# Rack server for AI training

**Who and why**
Data-centre operators train AI models around the clock. They need an air-cooled server with eight accelerators that their own staff can keep running.

**What it holds**
- A bought 54 V baseboard, 416 × 558 mm, with eight 700 W GPU modules
- Two 350 W processors and 32 DDR5 DIMMs
- Sixteen E3.S drives, ten full-height PCIe cards and one OCP network card

**Fit**
- 19-inch rack, 6U: hole columns 465.1 mm apart, 450 mm clear between posts
- At most 1,100 mm deep over everything
- Runs on the rack's slides, which take an inner channel 52 mm high and 8 mm deep

**Mass and handling**
- At most 100 kg complete
- Four people lift it by hand

**Power and cooling**
- 200 to 240 V through 16 A cords
- Full load continues when any one power supply fails
- Air enters at the cold aisle at up to 35 °C and leaves at the hot aisle at most 20 K warmer
- Chips stay below 95 °C
- No liquid supply in the hall

**Service**
- Drives, fans and supplies are changed while it runs, without tools; latches open below 30 N
- Drives, network ports, power button and a local screen and keyboard are reached from the cold aisle
- GPU modules are exchanged from the hot aisle, with the server still on its slides

**Standards**
- EMC class A
- Flame class V-0 for mouldings above 4 g

**Volume and making**
- 4,000 a year
- We are a sheet-metal and electronics assembler. Forms pressed into a sheet can be at most four thicknesses deep.

The designer's answer:

## What the load list demands

GPUs take 5,600 W, processors 700 W, switch chips 420 W, memory 320 W and drives 320 W: 7,360 W. Fans, cards and conversion losses come on top. I take 8,500 W as steady full load, with the fans below full speed. That leaves 1,140 W, but ten cards at up to 75 W and 540 W of supply losses take 1,290 W before fans, so load and air must be summed again for the cards chosen.

At a rise of 18 K that needs 8,500 / (1.15 × 1,005 × 18) = 0.41 m³/s of air.

A 100 kg server puts 245 N on each of four lifters. I set 300 N a handle, to allow for an uneven share.

## Two storeys, three ways in

| Choice | Taken | Alternative | Why it loses |
|---|---|---|---|
| Arrangement | Processors above accelerators | All in line | Baseboard 558 + processor board 286 + cards 194 + rear fans 143 = 1,181 mm; the limit is 1,100 |
| GPU access | Tray that slides rearward | Accelerators on top, under a lid | They would be reached from the cold aisle |
| Rear fans | Ten of 80 mm | Three of 120 mm | One failure takes a third of the fans, not a tenth |
| Supplies | Six of 2,800 W | Four | Three survivors give 8,400 W, below 8,500 |
| 54 V feed downstairs | Flat copper bars | Cable of 50 mm² | With insulation it about fills the 12.4 mm between heat sinks and deck, and cannot plug in blind |

The lower body is 430 mm wide and 177 mm high, which leaves room for the slide channels. The upper body is 440 mm wide and stops at 840 mm, so power cords plug in above the rear fans. PCIe cards sit in a drawer at the lower front, drives at the upper front.

## Power

At 94 % efficiency a 2,800 W supply draws 14.9 A at 200 V, within its cord. Five supplies leave 14,000 W.

The lower storey's chips and fans take about 7,120 W, or 132 A; ten cards at 75 W make it 146 A. I size the bars for 150 A. Each is 17 × 3.04 mm: 2.9 A/mm², rising to 4.3 A/mm² beside the 5.5 mm hole in its foot. The foot is also a blade, which the card drawer's clip slides onto.

## Air

The lower storey needs 0.34 m³/s, about 73 CFM from each rear fan, against 170 CFM in free air. Five bays across fill the tray's 422 mm, and two rows fill its height. Six 60 mm fans blow through the processors and memory; a shroud closes the way above the memory.

Each GPU has a vapour chamber with sixteen upright heat pipes and 59 level fins, about 1.6 m² of surface. At 30 W/m²K, 700 W needs 15 K. Inlet, air rise and fins add to 68 °C, leaving 27 K for chamber, pipes and paste. The processors have less: on 0.43 m², 350 W needs 27 K, which leaves 15 K, so their air flow must be worked out.

Four springs press each processor into its socket with about 850 N.

## Getting things out

**Drives.** A thumb moves an acetal release sideways, and its hook leaves the lever. A spring swings the lever out 35°, and the carrier pulls free. Closing the lever draws the drive into its socket.

**Rear fans.** A moulded leaf hooks into a window in the bay's roof, with 0.7 mm of overlap.

**GPU tray.** Ten side screws and two thumb screws hold it. Two levers draw it home over the last 10 mm. The grip lies 118 mm below the pivot and moves about 103 mm over the claw's 50° spiral, a ratio near 10. I allow 180 N a claw, so about 18 N at the hand before friction.

**Rack.** A sprung hook in each ear catches the post, and a captive screw locks it. The ears are hollow, about 20 mm deep; the right one holds the button, USB and VGA, since drives and vents fill the front between them.

## Lifting within 450 mm

The upper wall lies 5 mm inside the rack opening. Four thicknesses of 1.21 mm sheet allow a recess of 4.8 mm. A 5 mm wire handle folds into it, under a cast plate that reaches 224.8 mm from the centreline.

At 300 N, each leg bends over the plate's stop with 150 N × 26 mm: 318 MPa. A broken handle drops the server, so wire, plate and rivets must pass a proof load of three times their share of its weight. At the uneven 300 N that is 900 N and 954 MPa, which calls for spring-hard wire; the model names only 304, without that temper.

## Materials and processes

| Pieces | Material | Process and what it asks |
|---|---|---|
| Tubs, decks, covers, walls, GPU tray | Galvanised steel 1.21 | Turret press and brake; one thickness, bend radius of one thickness |
| Fan, supply and drive bays, fan carriers, slot blanks | Galvanised steel 0.61 to 0.86 | Progressive dies, repaid by 16,000 to 40,000 a year |
| Rail links, cam levers | Galvanised steel 1.21 | Laser, free outline; levers then bent |
| Rail catches and springs | Spring steel 301 | Laser; the rail spring also bent |
| Ears, ear latches, handle plates | Zinc | Die casting; draft and cored bosses |
| Handles | Stainless 304, spring-hard | Wire bending; radius above 1.5 diameters |
| Bezel, drive carriers and levers, shroud, fan latches | PC-ABS V0 | Moulding; thin walls, draft |
| Drive releases, rail sliders | Acetal | Moulding |
| Busbar guide | PBT-GF30 V0 | Moulding |
| Busbars | Copper | Punched, bent flatwise, tinned, insulated between contacts |
| GPU, link and processor fins | Aluminium 1050 | Stamped, zipped, nickel-plated for solder |
| Switch and converter sinks | Aluminium 6063 | Sawn extrusion |
| Circuit boards | FR4 | Multilayer, placed and reflowed |

Chips, baseboard, vapour chambers, supplies, fans, drives, sockets, gaskets and fasteners are bought.

## Order of assembly

1. Press studs into the lower tub; fit insulators and busbars.
2. Rivet mid deck and fan walls to the upper tub, set it on the lower tub, and add the rear deck.
3. Fit the drive cage, handles, front panels and front cover.
4. Fit the system and port boards, processors, sinks, memory and shroud, then the supply cage.
5. Fit ears and inner fans.
6. Build the card drawer aside and slide it in from the front; do the same with the GPU tray from the rear.
7. Plug in rear fans and supplies; hang the rails on their studs; close the top cover.

## Check against the brief

The model below still lacks the changes asked for here; those to tray, handles and width hold up its release.

| Target | Verdict |
|---|---|
| 6U | Met: ears 264 mm high, of 266.7 mm; rack screws 465.1 mm apart |
| 450 mm between posts | To be tested: 449.6 mm at the handle plates on nominal sizes; the 0.2 mm a side can be lost to bending tolerances, so the plates, and the cam levers, lock brackets and thumb screws at up to 449.2 mm, must come in by what these add up to |
| Rack's slides | Met: inner rails 52 mm high and 8 mm deep |
| Depth 1,100 mm | Met: 997 mm, information tag to fan guard |
| Mass 100 kg | 85 kg estimated; to be weighed |
| Contents | Met, for PCIe cards up to half length |
| One supply lost | Met: 14,000 W remain for 8,500 W |
| 16 A cords | Met by calculation: 14.9 A at 200 V and full output, 9 A when five share 8,500 W; but the supply is specified for 240 V only and must be ordered for 200 to 240 V |
| Air from front to rear, no liquid | Met: the inner and rear fans move air rearward through finned sinks |
| Pressed forms up to four thicknesses | Met: the deepest is 4.8 mm in 1.21 mm sheet |
| Air rise 20 K, chips below 95 °C | 18 K intended; both to be tested |
| Live change without tools | Met for drives, supplies and rear fans; missed for the six inner fans, which need the server run out and its cover off. Will the buyer let them wait for a planned stop, if five prove enough? |
| Latches below 30 N | Drive release about 4 N by calculation; others to be tested |
| Cold-aisle access | Met for drives, controls and the PCIe cards' ports; missed for the OCP card and the three RJ45 sockets, which face the hot aisle. Will the buyer take them there, as drives and vents fill the front? |
| GPUs from the hot aisle | Missed in part, see below |
| Four lifters | 300 N a handle covers 85 kg if the centre of mass lies 286 to 540 mm behind the rack flange; to be worked out from the parts, then weighed |
| V-0 | Met for our own mouldings: the acetal and PC pieces are below 4 g; to be confirmed for bought mouldings |
| EMC class A | Gaskets, and front vents of 5 mm or less, but the drive bays open 80 mm wide behind plastic noses, and the rear fan guards have cells of 10.3 × 8.4 mm; shielding for both must be worked out, then tested |

Weak spots, of which I accept only the second and third:

- The tray's side screws are reached only with the server run forward. At its 450 mm stop the tray clears the rear four GPUs; for the front four the stop screws must come out too. Without those the tray can fall, so a hook-on rear shelf must free that stop and bear the tray's whole overhang to another at 600 mm (the front sinks start 595 mm inside, and the side guides let go at 598 mm); its load on the slides is to be worked out. Rear fixings must replace the side screws.
- Exchanging a PCIe card means undoing eight side screws and drawing out the drawer.
- Three supplies give 8,400 W, so losing a feed that carries half of them is not covered at full load.
- The fan hook's 0.7 mm overlap leaves little for wear, so the hook must stand higher.
- The 180 N on each tray claw is an estimate, to be replaced by the connectors' measured force.

design.py (build123d, millimetres) builds the pieces and their assembly, and ends with product, the parts list, where each made piece names the folder of its shop programs. Its other words: bodies: what moves as one, the first standing still; joins: how the copies of a body hold; joints: a tree, each at 0 in the pose drawn; stops: copies that meet at the end of a range; followers: pushed along until they touch; springs: their two ends; cables: drawn only; order: each copy with the way it comes from, and how far; show: about six seconds of the product at work; stands: false if it is held, hung or bolted down; mounted: what a wall, door or bench holds; limbs: a latch, tab or flap that bends as part of its piece; yearly: how many are made in a year; spec: the ratings, loads, sizes and flows of such a product; tools: tool points with their payload. Part 1 of 4:

FILE: design.py
"""6U eight-GPU rack server. x runs across, y from the rack's flange to the rear, z up."""
from math import acos, copysign, cos, degrees, radians, sin

from build123d import *


def row(count, pitch, middle=0):
    return [middle + (i - (count - 1) / 2) * pitch for i in range(count)]


def grid(us, vs):
    return [(u, v) for u in us for v in vs]


def around(middles, offsets):
    return [(x + u, y + v) for x, y in middles for u, v in offsets]


# Chassis
T, THIN = 1.21, 0.61  # chassis sheet, bay sheet; every inner bend radius is one thickness
WIDTH, HEIGHT = 482, 263.2  # rack 19, 6U
LOW_X, UP_X = 215, 220  # half widths of the two sections
FRONT_Y, STEP_Y, SEAM_Y, UP_END, LOW_END = -8, 26, 155, 840, 950
DECK_Z, DECK_END = 177, 826
PLAY, GASKET_GAP = 0.4, 2  # a side, where one bent sheet slides in another; the room of a squeezed gasket
IN_X, FLOOR_Z, WALL_TOP = LOW_X - T, DECK_Z + T, HEIGHT - T
RIVET_HOLE, M3_HOLE, STANDOFF_HOLE, CLINCH = 3.3, 3.4, 4.2, 0.1  # a pressed-in shank is so much larger than its hole
VENT, VENT_PITCH = (4.2, 4.2), 5.5
DECK_RIVETS = grid((53, 184, 240, 273, 364, 471, 550), [164])
DRAWER_SCREWS = grid([53], (39, 80)) + grid([186], (39, 88))
REAR_DECK_RIVETS = grid((856, 935), [171])
FRONT_COVER_RIVETS = grid((40, 140), [255])
FLOOR_RIVETS = grid((-204, 204), (60, 130, 290, 350, 410, 470, 520, 560, 586, 612))  # they hang the lower section on the handles
CABLE_WAYS, CABLE_WAY = grid((-134, 134), [254]), (28, 10, 3)
RIB_Z, RIB_W, RIB_Y, WIDE_RIB_W, WIDE_RIB_Y, FORM_H = 22, 18, (212, 750), 28, (755, 945), 1.5
RIB_HOLES = grid((230, 269, 328, 387, 446, 490, 549, 608, 667, 724, 740, 797), [RIB_Z])
TUB_DIMPLES, KEY_HOLE = grid((105, 186), [9]), (926, 89)
RELEASE_SCREWS = grid((240, 341, 442, 544, 645), [55])
TRAY_PADS = grid((293, 494, 696), [43])
RECESS_H, HANDLE_YS, RECESS_Z = 4.8, (123, 703), 215
RECESS_X = UP_X - RECESS_H
DIMPLE, REAR_RECESS = (47, 198), (797, 206)
SHELF_RIVETS, SHELF_SCREWS = [DIMPLE, (113, 203)], grid((HANDLE_YS[1], 782, 810), [203])
WALL_HOLES = grid((322, 367, 408, 456, 491, 518, 584, 613, 768, 830), [243]) + grid((470, 503, 560, 598), [228])
WALL_DIMPLES = grid((194, 232, 265), [238]) + grid((238, 571, 636), [189])
WALL_TONGUES = grid((232, 292, 392, 540, 592, 672, 760), [255])
COVER_STUDS, COVER_RUN = grid((170, 445, 625, 715, 800), [255]), 20
COVER_LATCH_RIVETS, COVER_BUTTON, COVER_PAD, COVER_ARM = grid((-8, 8), [200]), (0, 146), 3.3, 2.8

# Handles and rails
HANDLE_D, HANDLE_W, HANDLE_DROP, HANDLE_R, HANDLE_END = 5, 91, 33, 8, 22
HANDLE_X, HANDLE_Z, HANDLE_SWING = RECESS_X + 2.6, 229, 91.5
HANDLE_RIVET_PITCH, HANDLE_RIVET_Z, HANDLE_HOLE, HANDLE_PLATE_L, HANDLE_PLATE_T = 56, 215, 4.1, 77, 3
HANDLE_GROOVE = (0, HANDLE_D + 0.2, (104, HANDLE_D + 0.5))
HANDLE_RIVETS = grid([y for middle in HANDLE_YS for y in row(2, HANDLE_RIVET_PITCH, middle)], [HANDLE_RIVET_Z])
RAIL_T, RAIL_Y, RAIL_Z, RAIL_H, RAIL_W = 1.52, (35, 948), 126, 52, 8
RAIL_STUD_YS, RAIL_STUD_PITCH, RAIL_RUN = (115, 390, 627, 748, 907), 28, 8
RAIL_STUDS = grid(RAIL_STUD_YS, row(2, RAIL_STUD_PITCH, RAIL_Z))
LINK_PINS, LINK_RUN, LINK_BAR, LINK_STRIP = grid((178, 483), [15.5]), 5, (6.5, 10), (19.2, 22.8)
SLIDER_YS, SLIDER_PEGS, GUIDE_Y, GUIDE_PEGS = (160, 467), grid(row(2, 10), [16]), 281, grid(row(2, 27), [15.5])
CATCH_T, CATCH_Y, CATCH_Z, CATCH_FOOT, CATCH_SWING = 2.66, 547, 16, (-17, -15.5), 14
CATCH_PINS, CATCH_LEAF = grid(row(2, 52, CATCH_Y), [CATCH_Z]), (40, 13.7)

# Ears
EAR_T, EAR_X, EAR_H, EAR_FRONT, EAR_WALL = 1.9, (216, WIDTH / 2), 264, -22, 1.8  # rack 19, 6U panel
BEVEL_X, BEVEL = 227, 5
EAR_RIVETS = grid([13], (12, 52, 97, 133, 166, 188, 202, 225, 254))
RACK_SCREW = (465.1 / 2, 154.3)  # rack 19 hole columns
EAR_BOSSES, EAR_SEAT = grid([232], (25, 138, 174)), 2.5
LATCH_X, LATCH_W, LATCH_Z, LATCH_PIVOT, LATCH_SPRING_Z = 233, 11.2, (70.6, 127), (-16, 118), 124.3
POST_HOLE, HOOK_WAY = (RACK_SCREW[0], RACK_SCREW[1] - 44.45), (8, 8.9)  # the hook passes the square hole of the rack 19 post that lies one U under the screw
LATCH_SWING, HOOK_Z, HOOK_H = 11, POST_HOLE[1] + HOOK_WAY[1] / 2, 5.7
PANEL_Y, PANEL_BOSSES, PANEL_PLUG, PANEL_WAY = -8, grid([233], (196, 254)), (231, 212), (240, 18)
LIGHT_BAR, LIGHT_BAR_SIZE = (221.5, 243), (2.6, 18, 1.2)
POWER_BUTTON, BUTTON_W = (222.4, 255.4), 6.6
FRONT_USB, FRONT_MICRO, FRONT_VGA = (221.8, 236.5), (222.4, 194.7), (233.4, 237)
SENSOR_HOLES = grid(row(5, 1.85, 222.5), row(3, 2, 223.7))

# Drives
DRIVE_W, DRIVE_L, DRIVE_H, DRIVE_EDGE = 76, 112.75, 7.5, (24, 7)  # E3.S and its card edge
BAY_PITCH, DRIVE_PITCH, BAY_Z, BAY_END = 81, 9.3, 215, 108
BACKPLANE_XS = (-119.5, 119.5)
BAY_XS = [x for middle in BACKPLANE_XS for x in row(2, BAY_PITCH, middle)]
DRIVE_ZS = [BAY_Z + (i + 0.5) * DRIVE_PITCH for i in range(4)]
SHELF_Z = BAY_Z - THIN
VENT_XS, TOP_VENT_Z, MIDDLE_VENT_Z, GRILLE_ZS = row(76, VENT_PITCH), 257, 232.2, row(5, VENT_PITCH, 195.1)
FACE_STUDS, FACE_DENT = grid((-31, 31), [226]), 1  # flush studs under the paint
CARRIER_X, CARRIER_H, CARRIER_FRONT, CARRIER_BACK, DRIVE_Y = 39.6, 8.8, -12, 0.4, 2.4
DRIVE_PEG_YS = (20, 90)
LEVER_PIVOT, LEVER_TIP, LEVER_SWING, LEVER_H, DRIVE_LIGHT_X = (34.5, -6.5), -15, 35, 7.4, 9.5
RELEASE_POST, RELEASE_ARM_X, RELEASE_SWING = (-24, 0.4), -17.3, 9
COIL_R, COIL_WIRE, COIL_LEGS = 1.4, 0.4, ((1.5, 189, 9), (3.1, 120, 7))  # the lever's spring: height, angle and length of each leg
BACKPLANE_Y = DRIVE_Y + DRIVE_L + 4
BACKPLANE_SCREWS = grid((-70, 0, 70), [226])

# Card slots
BLANK_T, BLANK_W, BLANK_H, SLOT_PITCH = 0.86, 18.42, 120, 20.32  # PCIe full-height bracket
CARD_X, TAB_HOLE_X, TAB_X, TAB_RISE = -7, -9.2, (-12.4, 6.7), 104.9  # PCIe: board and screw off the bracket's middle; tab over the fingers' tips
SLOT_Y, SLOT_SCREW_Y, LEDGE_Y = 45, 40, 35
BOARD, CARD, SOCKET_H, SOCKET_DEPTH, RISER_POST = 2.4, 1.6, 11, 7.5, 42
CARD_TAB, CARD_KEY, KEY_NOTCH = 84.3, -30, (1.9, 2 * 8.4, 0.9)  # PCIe x16 card edge; the key lies off its middle, toward contact 1
LOW_BOARD_Z = T + 12
BASE_TOP = LOW_BOARD_Z + BOARD
LOW_LEDGE = BASE_TOP + SOCKET_H - SOCKET_DEPTH + TAB_RISE
HIGH_LEDGE = LOW_LEDGE + RISER_POST + CARD
PAIR_XS, LOW_SLOT_XS = row(4, 91, -24), row(2, 397)
SLOTS = [(x, HIGH_LEDGE) for pair in PAIR_XS for x in row(2, SLOT_PITCH, pair)] + grid(LOW_SLOT_XS, [LOW_LEDGE])
SLOT_WINDOW, SLOT_WINDOW_DROP, SLOT_VENT = (14, 102), 56, (5, 5)
DRAWER_X, DRAWER_SIDE, DRAWER_RUN = 211 + T, 100, 235
BEZEL_Y, CELL_Y, BEZEL_BACK, BEZEL_X, BEZEL_Z = -10, 16, 30, 210.8, (4.3, 168.2)
CELL, CELL_PITCH, CELL_CORNER = 11.4, 13, 0.6
CELL_XS, CELL_ZS = row(29, CELL_PITCH, 22.75), row(12, CELL_PITCH, 85)
CORNER_CELL_XS, CELL_COLUMNS = (-203, -190), (3, 10, 17, 24)
BLIND_CELLS = grid((0, 1, 5, 6, 12, 13, 19, 20, 23, 24), [0]) + [(4, 2), (24, 2), (25, 2), (10, 4), (11, 4)]
BEZEL_SCREWS = [(CELL_XS[i], CELL_ZS[k]) for i, k in ((1, 0), (23, 0), (4, 2), (24, 2), (11, 4))]
TAG_X, TAG_W, TAG_Y, TAG_RUN = 181.5, 56, (-24, 118), 80

# Lower boards
BASE_X, BASE_Y, BASE_NOTCH, SLOT_SOCKET_Y = 210, (62, 224), (24, 200), 135
SWITCH_OFFSET, SWITCH_CHIP, SWITCH_PINS = 50, (0, 95), ((-18, 63), (18, 127))
SWITCH_Z = BASE_TOP + SOCKET_H - SOCKET_DEPTH
RISER_SCREWS = grid([-21.5], row(2, 108))
RISER_Z = BASE_TOP + RISER_POST
RISER_SOCKETS = grid(row(2, SLOT_PITCH, CARD_X), [0])
RISER_POSTS = [(x + u, SLOT_SOCKET_Y + v) for x in PAIR_XS for u, v in RISER_SCREWS]
BASE_SCREWS = grid((-192, 140), [83]) + grid((-192, 192), [212])
BASE_SOCKETS = grid([x + SWITCH_OFFSET - CARD / 2 for x in PAIR_XS] + [x + CARD_X for x in LOW_SLOT_XS], [SLOT_SOCKET_Y])
TRAY_PLUGS, TRAY_PLUG = grid((-140, -70, 70, 140), [216]), (44, 16, 14)
BAR_W, BAR_T, BAR_XS, BAR_FOOT_Y, BAR_Z, BAR_TOP, TERMINAL_H = 17, 3.04, (-14, 14), 209, 171, 248, 8
INSULATOR_H, CLIP_Y, CLIP_L = 20, 180, 20
BLADE_Z = T + INSULATOR_H

# Processor section
SYSTEM_Z, SYSTEM_X, SYSTEM_Y, PORT_X, PORT_Y = DECK_Z + 4, 208, (262, 548), 116, (690, UP_END - 3)
SYSTEM_TOP = SYSTEM_Z + BOARD
SYSTEM_SCREWS, PORT_SCREWS = grid((-198, -60, 60, 198), (272, 540)), grid((-105, 105), (700, 815)) + [(0, 700)]
CPUS, CPU_TOP, CPU_SINK, CPU_SINK_SCREWS = grid((-104, 104), [420]), 9, (78, 118), grid((-30, 30), (-53, 53))
DIMMS = [(x + u, y) for x, y in CPUS for side in (-1, 1) for u in row(8, 7.6, side * 72.6)]
DIMM_L, DIMM_H, DIMM_T = 133.35, 31.25, 1.27  # DDR5 DIMM
MID_FAN, MID_FAN_L, MID_FAN_XS, MID_FAN_Y, MID_FRAME = 60, 56, row(6, 67), 215, 65
MID_FAN_Z, FAN_WALL_GAP, FAN_WALL_X, MID_CATCH_Z = FLOOR_Z + MID_FRAME / 2, 28.4, 205, 254
FRONT_WALL_Y, REAR_WALL_Y, LEAD_Z = MID_FAN_Y - FAN_WALL_GAP, MID_FAN_Y + FAN_WALL_GAP, 253
FAN_WALL_RIVETS = grid((-189, -45, 45, 189), (FRONT_WALL_Y - 9, REAR_WALL_Y + 9))
DAM_T, SIDE_CABLE_ZS = 6, (204, 214, 240)
SHROUD_Z, SHROUD_Y = 221, (338, 502)
REGULATORS, SYSTEM_CONVERTER, BASE_CONVERTER, BRICK = [(x, 348) for x, y in CPUS], (25, 524), (37, 135), (58.4, 36.8, 12.7)

# Supplies and rear ports
SUPPLY_W, SUPPLY_H, SUPPLY_Y, SUPPLY_EDGE_Z = 86.3, 39.5, 640, 6.5
SUPPLY_BAY_W, SUPPLY_BAY_H, SUPPLY_HOOK_Y = 88.1, 41.2, 826
SUPPLY_SHELF_Z = FLOOR_Z + SUPPLY_BAY_H + T
SUPPLY_BAYS = grid((-164.5, -74.5, 74.5, 164.5), [SUPPLY_SHELF_Z]) + grid((-164.5, 164.5), [FLOOR_Z])
POWER_Y, POWER_SCREWS = 625, grid((-165, 165), [209]) + grid((-22, 22), [231])
BAR_Y, BAR_WAY = POWER_Y - BOARD - TERMINAL_H, (54, 10)
BOOT_Y, BOOT_SCREWS, BOOT_PLUG = 720, grid((-18, 18), [713]), (-20, 698)
BOOT_BAYS, BOOT_CARRIER = grid((6.5, -6.5), [19.5]), (9.6, 26)
PORT_PLATE, IDENTITY_X, VGA_POSTS, PORT_Z = (-116.5, -32.5), -38, row(2, 25), SYSTEM_TOP + 6.3  # DE-15 posts
RJ45_XS, REAR_USB_X, REAR_VGA_X, NIC_X, NIC_W, NIC_L = (96, 73, -56), -75, -100.5, 14.5, 76, 115
NIC_Z, NIC_SCREW, USB_PITCH = SYSTEM_TOP + 2, (43.5, 5.75), 6.8

# Cable headers
SYSTEM_INLET, POWER_OUTLET, PORT_HEADER, PORT_PLUG = (-34, 532), (34, 247), (-170, 520), (-80, 702)
FEED_PEG, FEED_PEG_D = (11, 5.6), 1.8  # Mega-Fit 2 x 4 header: its peg, along and across from its middle
FAN_HEADERS, LANE_HEADERS = grid(MID_FAN_XS, [270]), grid(row(4, 91, 12) + [-155, 118], [292])
PORT_LANES, PORT_LANE_PLUG, BOOT_LANES = (-125, 525), (-50, 703), (28, 700)
BACKPLANE_HEADERS, PANEL_HEADERS = grid((-185, 185), [295]), grid((-190, 190), [318])
BACKPLANE_PLUG, BACKPLANE_LANES, SWITCH_PLUG, FAN_BOARD_PLUG = (-17, 232), (17, 232), (-42, 120), (0, 37.5)

# GPU tray
TRAY_X, TRAY_Y, TRAY_SIDE, TRAY_RUN, STOP_Y = 211 + T, 228, 68, 450, 696
BEAM_YS, BEAM_H = (264, 512, 810), 9.5
BASEBOARD_X, BASEBOARD_Y, BASEBOARD_T = 208, (232, 790), 3.2
BASEBOARD_TOP = LOW_BOARD_Z + BASEBOARD_T
BASEBOARD_SCREWS = grid((-200, 0, 200), (242, 535, 780))
GPU_XS = row(4, 102)
GPUS, GPU_TOP, GPU_SINK, GPU_SINK_SCREWS = grid(GPU_XS, (440, 630)), 12, (98, 170), grid((-38, 38), (-78, 78))
MEZZANINE, MEZZANINES = (68, 22), grid([0], row(2, 102))  # the two connectors under a GPU
LINKS, LINK_TOP, LINK_SINK, LINK_SINK_SCREWS = grid(GPU_XS, [298]), 6, (98, 76), ((-38, -32), (38, 32))
CHAMBER_T, SINK_SPRING = 5, 14
GPU_FINS, FIN_SPINE, PIPE, PIPE_H, PIPE_XS = 59, 8, (3.6, 10.5, 1.7), 130, row(2, 49)  # heat pipes of 8, flattened
FIN_T, FIN_PITCH, FIN_ROOM = 0.5, 2.2, 12
FAN, FAN_L, FAN_HOLES, FAN_Y = 80, 105, grid(row(2, 71.5), row(2, 71.5)), 946  # fan 80
FAN_BAY_W, FAN_BAY_H, FAN_BAY_Y, FAN_AXIS = 84.4, 86.5, 830, 41.4
FAN_XS, FAN_ZS = row(5, FAN_BAY_W), [2 * T + FAN_AXIS + i * FAN_BAY_H for i in range(2)]
FAN_T, FAN_CARRIER_W, FAN_CARRIER_TOP, GUARD_Y, GUARD_Z = 0.76, 82.7, 44.2, 973, 29
FAN_SCREWS = FAN_HOLES[1:3]  # across one diagonal
FAN_ARCH = (-37, 17.5)  # centre and radius of the finger hold
FAN_HOOK_Y, FAN_PEG_Y, FAN_PLUG, FAN_BOARD_SCREW = 936, 904, (33, 37), (-26, 37.5)
CAM_PIVOT, CAM_REACH, CAM_X, THUMB_SCREW = (958, 146), 15, TRAY_X + 0.2, (220.9, 70)
CAM_EDGE, CAM_FOOT, GRIP, GRIP_PEGS = 224.6, 8, (221.3, 28), grid([0], row(2, 20))
CAM_SWING, CAM_DRAW, CAM_ARC = round(degrees(acos(6.5 / CAM_REACH)), 1), 10, 50  # the claw draws the tray in over its plugs' length

# Features
X, Y, Z = Vector(1, 0, 0), Vector(0, 1, 0), Vector(0, 0, 1)
CUT = Mode.SUBTRACT


def plane(axis, at):
    """Sketch plane across an axis: (y, z) across X, (x, z) across Y, (x, y) across Z."""
    return Plane.YZ.offset(at) if axis is X else Plane.XZ.offset(-at) if axis is Y else Plane.XY.offset(at)


def span(u0, u1, v0, v1):
    return [(u0, v0), (u1, v0), (u1, v1), (u0, v1)]


def pad(axis, start, end, shape, at=((0, 0),), draft=0, mode=Mode.ADD):
    """Sketches a diameter, a rectangle (l, w, radius) or a list of corners, and extrudes it at each place."""
    with BuildSketch() as sketch:
        if isinstance(shape, list):
            Polygon(*shape, align=None)
        elif isinstance(shape, tuple):
            (RectangleRounded if len(shape) == 3 else Rectangle)(*shape)
        else:
            Circle(shape / 2)
    face = sketch.face() if sketch.face().normal_at().Z > 0 else -sketch.face()
    solid = Solid.extrude(face, Z * abs(end - start))
    if draft:
        solid = solid.draft(solid.faces().sort_by(Axis.Z)[1:-1], Plane.XY, draft)
    if (end < start) != (axis is Y):
        solid = solid.mirror(Plane.XY)
    add([solid.moved(plane(axis, start).location * Pos(*point)) for point in at], mode=mode)


def pocket(axis, start, end, shape, at=((0, 0),), draft=0):
    pad(axis, start, end, shape, at, draft, CUT)


def block(xs, ys, zs, mode=Mode.ADD):
    pad(Z, *zs, span(*xs, *ys), mode=mode)


def parted(axis, middle, low, high, shape, at=((0, 0),), draft=0.6):
    """A moulded pad that is drafted both ways from its parting line."""
    pad(axis, middle, low, shape, at, draft)
    pad(axis, middle, high, shape, at, draft)


def fold(axis, start, end, path, t=T, radius=None):
    """A strip with square bends. The path is one face of the sheet, whose metal lies on its left."""
    corners = [Vector(p) for p in path]
    lefts = [Z.cross(b - a).normalized() * t / 2 for a, b in zip(corners, corners[1:])]
    middle = [p + a + b for p, a, b in zip(corners, [Vector(), *lefts], [*lefts, Vector()])]
    with BuildSketch(plane(axis, start)) as section:
        with BuildLine():
            FilletPolyline(*middle, radius=(radius or t) + t / 2)
        trace(line_width=t)
    extrude(section.sketch, end - start, dir=axis)


def emboss(axis, face, h, top, at, t=T):
    """A flat top that stands h off a face of the sheet, on walls of 45 degrees."""
    rise, back = abs(h), face - copysign(t, h)
    foot = (top[0] + 2 * rise, top[1] + 2 * rise, top[2] + rise) if isinstance(top, tuple) else top + 2 * rise
    pad(axis, face, face + h, foot, at, 45)
    pocket(axis, back, back + h, foot, at, 45)


def collar(axis, face, h, thread, at, t=T):
    """A tapped collar drawn h out of a face of the sheet."""
    pad(axis, face, face + h, thread + t, at)
    pocket(axis, face - copysign(t, h), face + h, thread, at)


def bridge(axis, start, end, length, h, face, at):
    """A strip that is cut along both sides and raised h off a face of the sheet."""
    shape = [(-length / 2, 0), (length / 2, 0), (length / 2 - h, h), (h - length / 2, h)]
    pad(axis, start, end, shape, grid(at, [face]))
    pocket(axis, start, end, shape, grid(at, [face - T]))


def vented(part, y, at, size=VENT):
    """The piece with vents through its sheet from y to y + T; so many holes are drawn as inner wires of its two faces."""
    holes = [Wire.make_rect(*size, plane(Y, y)).moved(Pos(x, 0, z)) for x, z in at]
    front, back = sorted(part.faces().filter_by(Axis.Y).sort_by(SortBy.AREA)[-2:], key=lambda face: face.center().Y)
    skins = [Face(face.outer_wire(), face.inner_wires() + [hole.moved(Pos(0, dy)) for hole in holes]) for face, dy in ((front, 0), (back, T))]
    walls = [Face.extrude(edge, Y * T) for hole in holes for edge in hole.edges()]
    return Solid(Shell([*(part.faces() - [front, back]), *skins, *walls]))


def turned(*steps, bore=0):
    """A round piece along z from steps of (diameter, from, to)."""
    with BuildPart() as piece:
        for d, start, end in steps:
            pad(Z, start, end, d)
        if bore:
            pocket(Z, min(s[1] for s in steps), max(s[2] for s in steps), bore)
    return piece.part


def mirrored(points):
    return [(-u, v) for u, v in points]

# Chassis
def make_lower_tub():
    with BuildPart() as tub:
        fold(Y, FRONT_Y, LOW_END, [(0, 0), (LOW_X, 0), (LOW_X, DECK_Z)])
        for (start, end), w, r in ((RIB_Y, RIB_W, 8.9), (WIDE_RIB_Y, WIDE_RIB_W, 6)):  # two forms for one rib that widens
            emboss(X, LOW_X, FORM_H, (end - start, w, r), [((start + end) / 2, RIB_Z + (w - RIB_W) / 2)])
        emboss(X, IN_X, -0.6, 4, TUB_DIMPLES)
        emboss(X, LOW_X, 0.8, (70, 44, 2), [(120, 57)])
        emboss(X, IN_X, TRAY_X + PLAY - IN_X, 13, RELEASE_SCREWS)
        emboss(X, IN_X, TRAY_X + PLAY - IN_X, (20, 6, 2.9), TRAY_PADS)
        through = (X, IN_X - FORM_H, LOW_X + FORM_H)
        pocket(*through, RIVET_HOLE, DECK_RIVETS + DRAWER_SCREWS + EAR_RIVETS[:5])
        pocket(*through, 3.1, REAR_DECK_RIVETS + RIB_HOLES)
        pocket(*through, 4.5, RELEASE_SCREWS)
        pocket(*through, 5, RAIL_STUDS + [(CAM_PIVOT[0] - CAM_REACH, CAM_PIVOT[1])])
        pocket(*through, 6.4, [(STOP_Y, RIB_Z)])
        pocket(*through, span(UP_END, LOW_END, DECK_Z - T, DECK_Z))
        pocket(*through, [(0, 9.5), (-4, 8.6), (-7.5, 5.8), (-9.5, 2), (-9.5, -2), (-7.5, -5.8), (-4, -8.6), (0, -9.5), (0, -3.5), (9, -3.5), (9, 3.5), (0, 3.5)], [KEY_HOLE])
        mirror(about=Plane.YZ)
        pocket(Z, 0, T, 5, grid(BAR_XS, [BAR_FOOT_Y]))
    return tub.part


def deck_openings(low, high):
    """What passes through both the mid deck and the floor on it"""
    pocket(Z, low, high, RIVET_HOLE, FLOOR_RIVETS + FAN_WALL_RIVETS)
    pocket(Z, low, high, CABLE_WAY, CABLE_WAYS)
    pocket(Z, low, high, (*BAR_WAY, 1), [(0, BAR_Y - BAR_T / 2)])


def make_mid_deck():
    with BuildPart() as deck:
        fold(Y, BEZEL_BACK + 2, DECK_END, [(IN_X, 156), (IN_X, DECK_Z), (0, DECK_Z)])
        block((0, IN_X - 2 * T), (FRONT_Y + 2 * T, BEZEL_BACK + 2), (DECK_Z - T, DECK_Z))
        pocket(X, IN_X - T, IN_X, RIVET_HOLE, DECK_RIVETS)
        mirror(about=Plane.YZ)
        deck_openings(DECK_Z - T, DECK_Z)
    return deck.part


def make_upper_tub():
    end, through, tips = UP_END - 2 * T, (X, RECESS_X - T, UP_X), [(y + 4, z) for y, z in WALL_TONGUES]
    with BuildPart() as tub:
        fold(Y, STEP_Y, end, [(0, DECK_Z), (UP_X, DECK_Z), (UP_X, WALL_TOP - T)])
        block((0, 209), (end, UP_END), (DECK_Z, FLOOR_Z))
        fold(Z, FLOOR_Z + 4, WALL_TOP - T, [(UP_X, end - 5), (UP_X, UP_END), (209.5, UP_END)])
        emboss(X, UP_X - T, -RECESS_H, (108, 46, 6), grid(HANDLE_YS, [RECESS_Z]))
        emboss(X, UP_X - T, -RECESS_H, (56, 32, 1), [REAR_RECESS])
        emboss(X, UP_X - T, -RECESS_H, 12, [DIMPLE])
        emboss(X, UP_X - T, -0.6, 7, WALL_DIMPLES)
        pocket(*through, RIVET_HOLE, SHELF_RIVETS + SHELF_SCREWS + FRONT_COVER_RIVETS)
        pocket(*through, HANDLE_HOLE, HANDLE_RIVETS)
        pocket(*through, 2.5, WALL_HOLES)
        pocket(*through, (12, 4), [(224, 222)])
        j_slot = [(-1.5, -1.6), (COVER_RUN + 1.5, -1.6), (COVER_RUN + 1.5, 8), (COVER_RUN - 5, 8), (COVER_RUN - 5, 1.8), (-1.5, 1.8)]
        pocket(*through, j_slot, COVER_STUDS)
        pocket(*through, (12, 6), [(y - 2, z) for y, z in WALL_TONGUES])
        pocket(*through, 8.8, tips)
        pad(X, UP_X - T, UP_X, (16, 3.2), [(y - 2, z) for y, z in WALL_TONGUES])
        pad(X, UP_X - T, UP_X, 6, tips)
        emboss(X, UP_X, PLAY + 0.04, 2, tips)  # sprung dimples earth the cover
        for y in (POWER_Y - BOARD - 3.2, POWER_Y + 0.2):  # they hold the foot of the power board
            bridge(Y, y, y + 3, 24, 2.6, FLOOR_Z, [POWER_SCREWS[1][0]])
        mirror(about=Plane.YZ)
        deck_openings(DECK_Z, FLOOR_Z)
        pocket(Z, DECK_Z, FLOOR_Z, STANDOFF_HOLE, SYSTEM_SCREWS + PORT_SCREWS)
    return tub.part


def lid(x, top, skirt, start, end):
    fold(Y, start, end, [(x + T, top - skirt), (x + T, top), (-x - T, top), (-x - T, top - skirt)])


def make_rear_deck():
    with BuildPart() as deck:
        lid(LOW_X, FLOOR_Z, 13, UP_END + 0.2, LOW_END)
        pocket(X, -UP_X, UP_X, 3.1, REAR_DECK_RIVETS)
    return deck.part


def make_front_cover():
    with BuildPart() as cover:
        lid(UP_X, HEIGHT, 14, STEP_Y, SEAM_Y)
        block((-LOW_X, LOW_X), (FRONT_Y, STEP_Y), (WALL_TOP, HEIGHT))
        pocket(X, -WIDTH, WIDTH, RIVET_HOLE, FRONT_COVER_RIVETS)
        pocket(Z, WALL_TOP, HEIGHT, (16.6, 10.6), [COVER_BUTTON])
    return cover.part


def make_top_cover():
    with BuildPart() as cover:
        lid(UP_X + PLAY, HEIGHT, 14, SEAM_Y + 0.3, UP_END)
        emboss(Z, WALL_TOP, -COVER_PAD, (32, 20, 4), [(0, COVER_LATCH_RIVETS[0][1])])
        pocket(Z, WALL_TOP - COVER_PAD, HEIGHT, RIVET_HOLE, COVER_LATCH_RIVETS)
        pocket(X, -WIDTH, WIDTH, 3, COVER_STUDS)
    return cover.part


def front_panel(low, high, rivets):
    fold(Z, low, high, [(-LOW_X, STEP_Y - 1), (-LOW_X, FRONT_Y), (LOW_X, FRONT_Y), (LOW_X, STEP_Y - 1)])
    pocket(X, -LOW_X, LOW_X, RIVET_HOLE, rivets)


def make_grille():
    x, top = LOW_X - 3 * T, SHELF_Z - T
    with BuildPart() as grille:
        front_panel(DECK_Z + 3 * T, top - 3 * T, EAR_RIVETS[5:7])
        fold(X, -x, x, [(FRONT_Y + 12, top), (FRONT_Y, top), (FRONT_Y, DECK_Z), (FRONT_Y + 12, DECK_Z)])  # return flanges
    return vented(grille.part, FRONT_Y, grid(VENT_XS, GRILLE_ZS[:-1]) + grid(VENT_XS[1:-1], GRILLE_ZS[-1:]))


def make_drive_face():
    through, top = (Y, FRONT_Y, FRONT_Y + T), BAY_Z + 4 * DRIVE_PITCH
    with BuildPart() as face:
        front_panel(SHELF_Z, WALL_TOP, EAR_RIVETS[7:])
        pocket(*through, span(0.3 - BAY_PITCH, BAY_PITCH - 0.3, SHELF_Z, top + 0.3), grid(BACKPLANE_XS, [0]))
        pocket(*through, (2, 30), grid((-209.6, 209.6), [234]))  # seats for an optional bezel
        emboss(Y, FRONT_Y + T, FACE_DENT, (72, 29.4, 1), [(0, MIDDLE_VENT_Z)])
        pocket(Y, FRONT_Y, FRONT_Y + T + FACE_DENT, VENT, grid(row(9, VENT_PITCH), row(5, VENT_PITCH, MIDDLE_VENT_Z)))
        pocket(Y, FRONT_Y, FRONT_Y + T + FACE_DENT, 3, FACE_STUDS)
        pocket(X, -LOW_X, LOW_X, (4, PANEL_WAY[1], 1), [(-EAR_T, PANEL_WAY[0])])  # the ears' flat cables
    return vented(face.part, FRONT_Y, grid(VENT_XS, [TOP_VENT_Z]) + grid((-204.8, 204.8), row(6, VENT_PITCH, 234.4)))


def shelf_sides(top, low, *stretches):
    x = RECESS_X - T
    for start, end in stretches:
        fold(Y, start, end, [(x, low), (x, top), (-x, top), (-x, low)])


def make_drive_shelf():
    x, face, end = RECESS_X - 5 * T, FRONT_Y + T + FACE_DENT, BACKPLANE_Y - 3 * T
    screws = [(m + u, z) for m in BACKPLANE_XS for u, z in BACKPLANE_SCREWS]
    with BuildPart() as shelf:
        shelf_sides(SHELF_Z, 191, (STEP_Y + 4, 86), (104, end + 2))
        block((-x, x), (FRONT_Y - 1, end), (SHELF_Z - T, SHELF_Z))
        block((-x, x), (end, end + 2), (SHELF_Z - T, SHELF_Z), CUT)
        for u, z in screws:
            fold(X, u - 7, u + 7, [(BACKPLANE_Y - 9, SHELF_Z - T), (BACKPLANE_Y, SHELF_Z - T), (BACKPLANE_Y, z + 6)])
        for u, z in FACE_STUDS:  # tabs behind the middle of the drive face
            block((u - 8, u + 8), (FRONT_Y - 1, face + 3 * T), (SHELF_Z - T, SHELF_Z), CUT)
            fold(X, u - 6.5, u + 6.5, [(face, z + 6), (face, SHELF_Z - T), (face + 9, SHELF_Z - T)])
        pocket(X, -RECESS_X, RECESS_X, RIVET_HOLE, SHELF_RIVETS)
        pocket(Y, face, face + T, 4, FACE_STUDS)
        collar(Y, BACKPLANE_Y - T, -1.2, 3, screws)
    return shelf.part


def make_drive_bay():
    x, zs = BAY_PITCH / 2, [z - BAY_Z for z in DRIVE_ZS]
    with BuildPart() as bay:
        fold(Y, FRONT_Y + T, BAY_END, [(0, -THIN), (x, -THIN), (x, 41)], THIN)
        emboss(X, x - THIN, -1, (94, 1, 0.45), grid([56], [z + DRIVE_PITCH / 2 for z in zs]), THIN)  # guides
        pocket(X, x - THIN, x, (7, 3.2), grid([LEVER_PIVOT[1] + 6.5], zs))  # seats of the levers' heels
        mirror(about=Plane.YZ)
    return bay.part


def ear_bracket():
    with BuildPart() as bracket:
        fold(Z, 0, EAR_H, [(LOW_X, STEP_Y - 1), (LOW_X, -EAR_T), (EAR_X[1], -EAR_T)], EAR_T)
        block((LOW_X, LOW_X + EAR_T), (STEP_Y - 1, STEP_Y + 7), (FLOOR_Z + 3, WALL_TOP - 2))  # laps inside the upper tub, over a gasket
        emboss(Y, -EAR_T, -EAR_SEAT, 7.5, EAR_BOSSES, EAR_T)
        pocket(X, LOW_X, LOW_X + EAR_T, RIVET_HOLE, EAR_RIVETS)
        pocket(Y, -EAR_T - EAR_SEAT, 0, 3.1, EAR_BOSSES)
        pocket(Y, -EAR_T, 0, 6.4, [RACK_SCREW])
        pocket(Y, -EAR_T, 0, HOOK_WAY, [POST_HOLE])
    return bracket.part


def make_right_ear_bracket():
    return ear_bracket()


def make_left_ear_bracket():
    return ear_bracket().mirror(Plane.YZ)


def make_handle_plate():
    """Lies on x = 0; the handle's ends turn in its barrel, round z = 0, and its legs stop under the ears."""
    t, rivets = HANDLE_PLATE_T, grid(row(2, HANDLE_RIVET_PITCH), [HANDLE_RIVET_Z - HANDLE_Z])
    with BuildPart() as plate:
        pad(X, 0, 8, (HANDLE_PLATE_L, 11), draft=1.5)
        fillet(plate.edges().filter_by(Axis.Y).group_by(Axis.X)[-1], 3)
        pad(X, 0, t, (HANDLE_PLATE_L, 20.5, 3), [(0, -13.25)], 1.5)
        pocket(X, t, 0, (38, 20, 4), [(0, -20.5)], 1.5)
        pocket(X, t, 0, HANDLE_HOLE + 0.15, rivets, 1.5)
        ear = [(30, 2.45), (50, 2.45), (50, 5.5), (42, 8.5), (34, 8.5), (30, 5)]
        for outline in (ear, mirrored(ear)):
            pad(X, 0, 9.6, outline, draft=1.5)
        pocket(X, *HANDLE_GROOVE, draft=1.5)
    return plate.part


def make_handle():
    half = HANDLE_W / 2
    with BuildPart() as handle:
        with BuildLine(Plane.YZ) as wire:
            FilletPolyline((HANDLE_END, 0), (half, 0), (half, -HANDLE_DROP), (-half, -HANDLE_DROP), (-half, 0), (-HANDLE_END, 0), radius=HANDLE_R)
        with BuildSketch(plane(Y, HANDLE_END)):
            Circle(HANDLE_D / 2)
        sweep(path=wire.line)
    return handle.part


def make_rail():
    """Inner member of the rack slide."""
    half, zs = RAIL_H / 2, row(2, RAIL_STUD_PITCH)
    with BuildPart() as rail:
        fold(Y, *RAIL_Y, [(RAIL_W, half), (0, half), (0, -half), (RAIL_W, -half)], RAIL_T)
        pocket(X, 0, RAIL_T, (RAIL_RUN + 6.2, 6.2, 3), grid([y + RAIL_RUN / 2 for y in RAIL_STUD_YS], zs))
        pocket(X, 0, RAIL_T, 9, grid([y + RAIL_RUN for y in RAIL_STUD_YS], zs))
        pocket(X, 0, RAIL_T, 5, [(62, 0)])
        pocket(X, 0, RAIL_T, (6, 12), [(46, 0)])
        pocket(X, 0, RAIL_T, 4, LINK_PINS)
        pocket(X, 0, RAIL_T, 2.5, CATCH_PINS + around([(GUIDE_Y, 0)], GUIDE_PEGS))
        emboss(X, RAIL_T, FORM_H, (22, 2, 0.9), grid((552, 858), [-15]), RAIL_T)
        emboss(X, RAIL_T, FORM_H, (10, 2, 0.9), grid([888], zs), RAIL_T)
    return rail.part


def make_rail_spring():
    """Its two wings stand behind the heads of the front studs, at y = 0."""
    with BuildPart() as spring:
        fold(Z, -6, 6, [(6.4, 17), (0, 17), (0, -42)], THIN, 3.7)
        block((0, THIN), (-42, -6), (-11, 11))
        block((0, THIN), (-6, 4.2), (-9.5, 9.5))
        pocket(X, 0, THIN, (12, 9, 4.49), [(-20, 0)])
        pocket(X, 0, THIN, 4, grid([-36], row(2, 10)))  # plug welds
        block((0, THIN), (4.2, 11.5), (-17, 17))
    return spring.part


def make_rail_catch():
    """A pawl round its pin. The stop of the rack's slide is caught between the noses of two when the server is right out."""
    (heel, toe), foot = CATCH_FOOT, LINK_BAR[1] - CATCH_Z
    with BuildPart() as catch:
        pad(X, -CATCH_T / 2, CATCH_T / 2, [(heel, foot), (toe, foot), (-13, -2.2), (-6, -2.2), (-3, -4.4), (2, -4.4), (20, 3), (20, 6.8), (16, 6.8), (1, 4.6), (-6, 4), (heel, 0)])
        pocket(X, -CATCH_T, CATCH_T, 3.3)
    return catch.part


def make_catch_spring():
    """Its two arms press the noses of the catches up."""
    foot, tip, top = LINK_BAR[1] + 0.3, CATCH_LEAF[0] / 2, CATCH_LEAF[1]
    half = [(14, foot), (14, foot + 1.5), (1.5, foot + 1.5), (1.5, top - 0.7), (tip, top - 0.7), (tip, top)]
    with BuildPart() as spring:
        pad(X, 0, THIN, half + mirrored(half)[::-1], [(CATCH_Y, 0)])
    return spring.part


def make_rail_stop():
    with BuildPart() as stop:
        pad(X, 0, CATCH_T, [(783, -21), (831, -21), (836, -18), (836, -14), (831, -11), (806, -11), (803, -7), (783, -7)])
        pocket(X, 0, CATCH_T, 4, grid(row(3, 21, 809), [-16]))  # plug welds
    return stop.part


def make_link_guide():
    with BuildPart() as guide:
        pad(X, 0, 2.7, (34, 10.4, 1), [(0, LINK_STRIP[1] - 5.2)], 1)
        pocket(X, 0, T + 0.25, span(-18, 18, LINK_STRIP[0] - 0.3, RAIL_H / 2))
        pad(X, 0, -1.4, 2.6, GUIDE_PEGS)
    return guide.part


def make_rail_link():
    """Pulled forward by a slider, its two ramps lift the feet of the catches."""
    (low, top), (under, over), front, rear = LINK_BAR, LINK_STRIP, CATCH_PINS[0][0] + CATCH_FOOT[1], CATCH_PINS[1][0] - CATCH_FOOT[0]
    ramps = [(602, low), (602, top), (rear + 7, top + 4.5), (rear, top), (front + 6.5, top), (front + 5, top + 3.2), (front, top)]
    with BuildPart() as link:
        pad(X, 0, T, [(150, 9), (190, 9), (190, under), (451, under), (451, low), *ramps, (494, top), (494, over), (150, over)])
        pocket(X, 0, T, (LINK_RUN + 5.2, 5.2, 2.59), [(u + LINK_RUN / 2, v) for u, v in LINK_PINS])
        pocket(X, 0, T, 2, around(grid(SLIDER_YS, [0]), SLIDER_PEGS))
    return link.part


def make_rail_slider():
    with BuildPart() as slider:
        pad(X, 0, 2, (19, 11, 1), [(0, 16)], 1)
        pad(X, 2, 4.5, (1.6, 9), grid(row(4, 4.6), [16]), 3)
        pad(X, 0, -1.1, 2.1, SLIDER_PEGS)
    return slider.part


def make_lock_bracket():
    with BuildPart() as bracket:
        fold(Z, -12, 12, [(CAM_EDGE, LOW_END), (LOW_X, LOW_END), (LOW_X, LOW_END - 24)])
        collar(Y, LOW_END - T, -1.2, 3, [(THUMB_SCREW[0], 0)])
    return bracket.part


# Card slots
def slot_wall_vents():
    """Four behind each cell of the bezel, and on between the slots."""
    pitch = CELL_PITCH / 2
    return [(x, z) for x, z in grid(row(54, pitch, 3.25), row(24, pitch, 85))
            if all(abs(x - u) > 13 or z < v - SLOT_WINDOW_DROP - SLOT_WINDOW[1] / 2 - 4 for u, v in SLOTS) and all(max(abs(x - u), abs(z - v)) > 6 for u, v in BEZEL_SCREWS)]

def make_slot_wall():
    back, side, middle, lip = SLOT_Y + T, DRAWER_X - T, (LOW_SLOT_XS[0] + 12, LOW_SLOT_XS[1] - 14.5), LEDGE_Y - 2.6
    with BuildPart() as wall:
        fold(Z, 4.2, DRAWER_SIDE, [(-side, SLOT_Y + 17), (-side, SLOT_Y), (side, SLOT_Y), (side, SLOT_Y + 17)])
        block((2 * T - side, side - 2 * T), (SLOT_Y, back), (2 * T, DRAWER_SIDE + 2.5))
        block((-DRAWER_X, DRAWER_X), (SLOT_Y, back), (DRAWER_SIDE + 2.5, LOW_LEDGE - 4 * T))
        for x0, x1 in ((-DRAWER_X, middle[0] - 2), (middle[1] + 2, DRAWER_X)):
            fold(X, x0, x1, [(back, LOW_LEDGE - 9), (back, LOW_LEDGE), (LEDGE_Y, LOW_LEDGE)])
        fold(X, *middle, [(back, LOW_LEDGE - 9), (back, HIGH_LEDGE), (lip, HIGH_LEDGE), (lip, DECK_Z - T - PLAY)])
        pocket(X, -side, side, 7, [(y, z) for y, z in DRAWER_SCREWS if y < BASE_Y[0]])
        for ledge in (LOW_LEDGE, HIGH_LEDGE):
            collar(Z, ledge - T, -1.2, 3, [(x + TAB_HOLE_X, SLOT_SCREW_Y) for x, z in SLOTS if z == ledge])
        bridge(Z, *row(2, 3, LOW_LEDGE - BLANK_H + 5), 16, BLANK_T + T + 0.1, back, LOW_SLOT_XS)  # holds a bracket's tip
        pocket(Y, SLOT_Y, back, SLOT_WINDOW, [(x, z - SLOT_WINDOW_DROP) for x, z in SLOTS])
        pocket(Y, SLOT_Y, back, span(TAG_X - TAG_W / 2 - 4, side, 0, 4.2))
        pocket(Y, SLOT_Y, back, 3.1, BEZEL_SCREWS)
    return vented(wall.part, SLOT_Y, slot_wall_vents(), SLOT_VENT)


def make_slot_comb():
    """Stands on edge behind a web of the mesh, and holds the tips of the upper brackets"""
    with BuildPart() as comb:
        block((PAIR_XS[0] - 24, PAIR_XS[-1] + 24), (0, 8), (0, T))
        pocket(Z, 0, T, (11, 2 * BLANK_T + 0.3), [(x, 0) for x, z in SLOTS if z == HIGH_LEDGE])
    return comb.part


def make_slot_blank():
    """PCIe bracket; its face is y = 0 and its tab lies on z = 0."""
    half, tip, tab = BLANK_W / 2, BLANK_T - BLANK_H, LEDGE_Y - SLOT_Y - T
    with BuildPart() as blank:
        fold(X, -half, TAB_X[1], [(BLANK_T, tip), (BLANK_T, BLANK_T), (tab, BLANK_T)], BLANK_T)
        block((0, half), (0, BLANK_T), (tip, -2.5))
        block(TAB_X, (tab, -2.5), (0, BLANK_T))
        for s in (-1, 1):
            pocket(Y, 0, BLANK_T, [(s * 5.1, tip), (s * half, tip), (s * half, tip + 11.4), (s * 5.1, tip + 7.3)])
        emboss(Y, 0, -0.5, (11, 84, 2.5), [(0, -56.5)], BLANK_T)
        pocket(Y, -0.5, BLANK_T, (3.6, 3.6), grid(row(2, VENT_PITCH), row(14, VENT_PITCH, -56.5) + [-10]))
        pocket(Z, 0, BLANK_T, M3_HOLE, [(TAB_HOLE_X, SLOT_SCREW_Y - SLOT_Y - T)])
    return blank.part


def make_corner_vent():
    with BuildPart() as vent:
        fold(X, TAB_X[0], 10.4, [(LEDGE_Y, 0), (SLOT_Y + T, 0), (SLOT_Y + T, 47)])
        pocket(Y, SLOT_Y, SLOT_Y + T, VENT, grid(row(3, VENT_PITCH), row(7, VENT_PITCH, 25)))
        pocket(Z, 0, T, M3_HOLE, [(TAB_HOLE_X, SLOT_SCREW_Y)])
    return vent.part


def make_base_tray():
    """The drawer of the card slots"""
    x, (notch_x, notch_y) = DRAWER_X, BASE_NOTCH
    with BuildPart() as tray:
        fold(Y, BEZEL_BACK + 1, BASE_Y[1], [(0, T), (x, T), (x, DRAWER_SIDE)])
        emboss(X, x, IN_X - PLAY / 2 - x, 9, DRAWER_SCREWS)
        pocket(X, x - T, IN_X, STANDOFF_HOLE, DRAWER_SCREWS)
        block((0, notch_x), (notch_y, BASE_Y[1]), (T, 2 * T), CUT)
        mirror(about=Plane.YZ)
        block((TAG_X - 25, TAG_X + 25), (FRONT_Y, BEZEL_BACK + 1), (T, 2 * T))  # carries the tag
        pocket(Z, T, 2 * T, STANDOFF_HOLE, BASE_SCREWS + RISER_POSTS)
    return tray.part


def make_busbar():
    """Its foot is the blade that the drawer's clip slides on"""
    low, turn = BLADE_Z, BAR_FOOT_Y + 14
    with BuildPart() as bar:
        fold(X, -BAR_W / 2, BAR_W / 2, [(CLIP_Y + 8, low), (turn, low), (turn, BAR_Z - BAR_T), (BAR_Y, BAR_Z - BAR_T), (BAR_Y, BAR_TOP + 8)], BAR_T)
        pocket(Z, low, low + BAR_T, 5.5, [(0, BAR_FOOT_Y)])
        pocket(Y, BAR_Y - BAR_T, BAR_Y, 5.5, [(0, BAR_TOP)])
    return bar.part


# Processor section
def fan_wall_openings(y):
    pocket(Y, y, y + T, (54, 52, 16), grid(MID_FAN_XS, [MID_FAN_Z + 1]))
    pocket(Z, FLOOR_Z, FLOOR_Z + T, RIVET_HOLE, FAN_WALL_RIVETS)


def make_fan_wall():
    """Behind the fans; the cover lies on its top flange"""
    y, top, way = REAR_WALL_Y, WALL_TOP - 0.3, CABLE_WAYS[1][0]
    with BuildPart() as wall:
        block((0, FAN_WALL_X), (y, y + T), (FLOOR_Z + 2 * T, top - 2 * T))
        fold(X, 0, FAN_WALL_X - 9, [(y + 11, top), (y, top), (y, top - 9)])
        for x0, x1 in ((0, way - 18), (way + 18, FAN_WALL_X - 9)):
            fold(X, x0, x1, [(y, FLOOR_Z + 9), (y, FLOOR_Z), (y + 16, FLOOR_Z)])
        mirror(about=Plane.YZ)
        pocket(Y, y, y + 11, span(-3, 3, LEAD_Z, top), grid(MID_FAN_XS, [0]))  # the fans' leads lift out of these
        fan_wall_openings(y)
    return wall.part


def make_cover_ledge():
    """The wall before the fans; its top flange carries the seam of the two covers"""
    y, top = FRONT_WALL_Y, WALL_TOP - GASKET_GAP
    with BuildPart() as wall:
        fold(X, -FAN_WALL_X, FAN_WALL_X, [(y - 16, FLOOR_Z), (y, FLOOR_Z), (y, top), (SEAM_Y - 9, top)])
        block((-16, 16), (SEAM_Y - 9, y), (top - 9, top), CUT)  # the latch's way
        pocket(Y, y - T, y, (12.4, 4), grid(MID_FAN_XS, [MID_CATCH_Z - 1.9]))
        fan_wall_openings(y - T)
    return wall.part


def make_air_dam():
    """Closes the duct beside the fan wall, round the cables"""
    with BuildPart() as dam:
        block((FAN_WALL_X - 8, UP_X - T), (-DAM_T / 2, DAM_T / 2), (FLOOR_Z + T, WALL_TOP))
        pocket(Y, -DAM_T, DAM_T, (22, 3), grid([UP_X - T], SIDE_CABLE_ZS))
    return dam.part


def make_supply_shelf():
    top, rear = SUPPLY_SHELF_Z, (Y, UP_END - T, UP_END)
    with BuildPart() as shelf:
        shelf_sides(top, 196, row(2, 30, HANDLE_YS[1]), (770, 824))
        block((3 * T - RECESS_X, RECESS_X - 3 * T), (POWER_Y + 2 * T, UP_END - 2 * T), (top - T, top))
        for side in (-1, 1):
            collar(X, side * (RECESS_X - 2 * T), -1.2 * side, 3, SHELF_SCREWS)
        fold(X, -119.8, 119.8, [(UP_END, FLOOR_Z), (UP_END, top), (UP_END - 9, top)])
        fold(X, -29, 29, [(POWER_Y, POWER_SCREWS[2][1] + 6), (POWER_Y, top - T), (POWER_Y + 9, top - T)])
        for x, z in POWER_SCREWS[:2]:
            fold(X, x - 7, x + 7, [(POWER_Y + 9, top), (POWER_Y, top), (POWER_Y, z - 6)])
        collar(Y, POWER_Y + T, 1.2, 3, POWER_SCREWS)
        collar(Z, top - T, -1.2, 3, BOOT_SCREWS)
        collar(Y, UP_END - T, -1.2, 3, around([(NIC_X, NIC_Z)], [NIC_SCREW]))
        pocket(Z, top - T, top, (30, 10, 2), [(0, BOOT_PLUG[1])])  # the boot module's cables
        for xs in (*[row(2, 16.6, x) for x in RJ45_XS[:2]], row(2, NIC_W + 0.8, NIC_X), PORT_PLATE):
            pocket(*rear, span(*xs, FLOOR_Z, SYSTEM_TOP + 14.4))
        xs, (low, middle, high) = row(41, VENT_PITCH, -4.5), row(3, VENT_PITCH, 207.2)
        pocket(*rear, VENT, grid(xs[2:], [high]) + grid(xs[2:16] + xs[18:], [middle]) + grid(xs[:16] + xs[18:33] + xs[34:40], [low]))
        emboss(Y, UP_END, 0.6, 4, [(115.5, 210), (115.5, 202.5), (-22, 202.5)])
        emboss(Y, UP_END, 0.5, (1.7, 17, 0.7), grid((109.3, -28.2), [198.5]))
    return shelf.part


def make_port_plate():
    """Faces the management sockets; the posts of the VGA socket hold it."""
    through = (Y, UP_END, UP_END + THIN)
    with BuildPart() as plate:
        pad(*through, span(*PORT_PLATE, FLOOR_Z + 0.5, SYSTEM_TOP + 13.6))
        pocket(*through, 7.2, [(IDENTITY_X, PORT_Z)])
        pocket(*through, 2.4, [(IDENTITY_X - 6.2, PORT_Z)])
        pocket(*through, (13.4, 11.8), [(RJ45_XS[2], PORT_Z)])
        pocket(*through, (13.4, 5.6), grid([REAR_USB_X], row(2, USB_PITCH, PORT_Z)))
        pocket(*through, (17.8, 9.4, 1), [(REAR_VGA_X, PORT_Z)])
        pocket(*through, 3.2, grid([REAR_VGA_X + u for u in VGA_POSTS], [PORT_Z]))
    return plate.part


def make_supply_bay():
    x = SUPPLY_BAY_W / 2
    with BuildPart() as bay:
        fold(Y, SUPPLY_Y, UP_END, [(0, 0), (x, 0), (x, SUPPLY_BAY_H), (x - 7, SUPPLY_BAY_H)], THIN)
        pocket(X, x - THIN, x, (8, 11), [(SUPPLY_HOOK_Y - 3.8, SUPPLY_BAY_H / 2)])  # latch seat
        mirror(about=Plane.YZ)
    return bay.part


# GPU tray
def make_gpu_tray():
    y, z = CAM_PIVOT
    with BuildPart() as tray:
        fold(Y, TRAY_Y, LOW_END, [(0, T), (TRAY_X, T), (TRAY_X, TRAY_SIDE)])
        pad(X, TRAY_X - T, TRAY_X, span(FAN_BAY_Y, LOW_END, TRAY_SIDE, 160))
        pad(X, TRAY_X - T, TRAY_X, span(LOW_END, y + 7, z - 8, z + 8))
        collar(X, TRAY_X - T, -1.3, 4, RELEASE_SCREWS)
        pocket(X, TRAY_X - T, TRAY_X, span(STOP_Y - TRAY_RUN - 2.5, STOP_Y + 5, RIB_Z - 3.2, RIB_Z + 3.2))
        pocket(X, TRAY_X - T, TRAY_X, 4, [CAM_PIVOT])
        mirror(about=Plane.YZ)
        pocket(Z, T, 2 * T, STANDOFF_HOLE, BASEBOARD_SCREWS)
    return tray.part


def make_tray_guide():
    """Lies over the tray's side and keeps it from tipping when it is out"""
    with BuildPart() as guide:
        fold(Y, *row(2, DECK_END - BASEBOARD_Y[0]), [(IN_X - 8, TRAY_SIDE + PLAY), (IN_X, TRAY_SIDE + PLAY), (IN_X, TRAY_SIDE + 18)])
    return guide.part


def make_tray_beam():
    """A hat section across the tray's floor"""
    with BuildPart() as beam:
        fold(X, -BASEBOARD_X, BASEBOARD_X, [(-17, 0), (-7, 0), (-7, BEAM_H - T), (7, BEAM_H - T), (7, 0), (17, 0)])
    return beam.part


def make_right_cam_lever():
    """Its spiral claw draws the tray home by the stud; past the open position its finger pushes the tray out."""
    y, z = CAM_PIVOT
    spiral = lambda r: [tuple(Vector(-r - CAM_DRAW * a / CAM_ARC, 0).rotate(Axis.Z, -a))[:2] for a in range(0, CAM_ARC + 1, 5)]
    claw = [(4 - CAM_REACH, 0), *spiral(CAM_REACH + 2.6), (-20.5, 21), (-29, 13), (-33, 0), (-26, -16), (-5, -16)]
    with BuildPart() as lever:
        fold(Z, CAM_FOOT, z - 18, [(CAM_X, y + 7), (CAM_X, LOW_END), (CAM_EDGE, LOW_END)])
        fillet(lever.edges().filter_by(Axis.Y).group_by(Axis.X)[-1].sort_by(Axis.Z)[0], 8)
        pocket(Y, LOW_END, LOW_END + T, span(CAM_X + 6.5, CAM_EDGE, THUMB_SCREW[1] + 12, z))
        pocket(Y, LOW_END, LOW_END + T, 2, around([GRIP], GRIP_PEGS))
        pad(X, CAM_X, CAM_X + T, [(7, -18), (7, 4), (3, 24), (-4, 24), (-4, 4), *claw, (-5, -18)], [CAM_PIVOT])
        pocket(X, CAM_X, CAM_X + T, 7, [(y - CAM_REACH + 0.9, z)])  # the stud's seat
        pocket(X, CAM_X, CAM_X + T, 5.2, [CAM_PIVOT])
        pocket(Y, LOW_END, LOW_END + T, M3_HOLE, [THUMB_SCREW])
        pocket(Y, LOW_END, LOW_END + T, 2.5, [(THUMB_SCREW[0], 54)])
    return lever.part


def make_left_cam_lever():
    return make_right_cam_lever().mirror(Plane.YZ)


def make_lever_grip():
    with BuildPart() as grip:
        pad(Y, 0, 1.5, (3.4, 28, 1.6), draft=3)
        pad(Y, 0, -1.1, 2.1, GRIP_PEGS)
    return grip.part
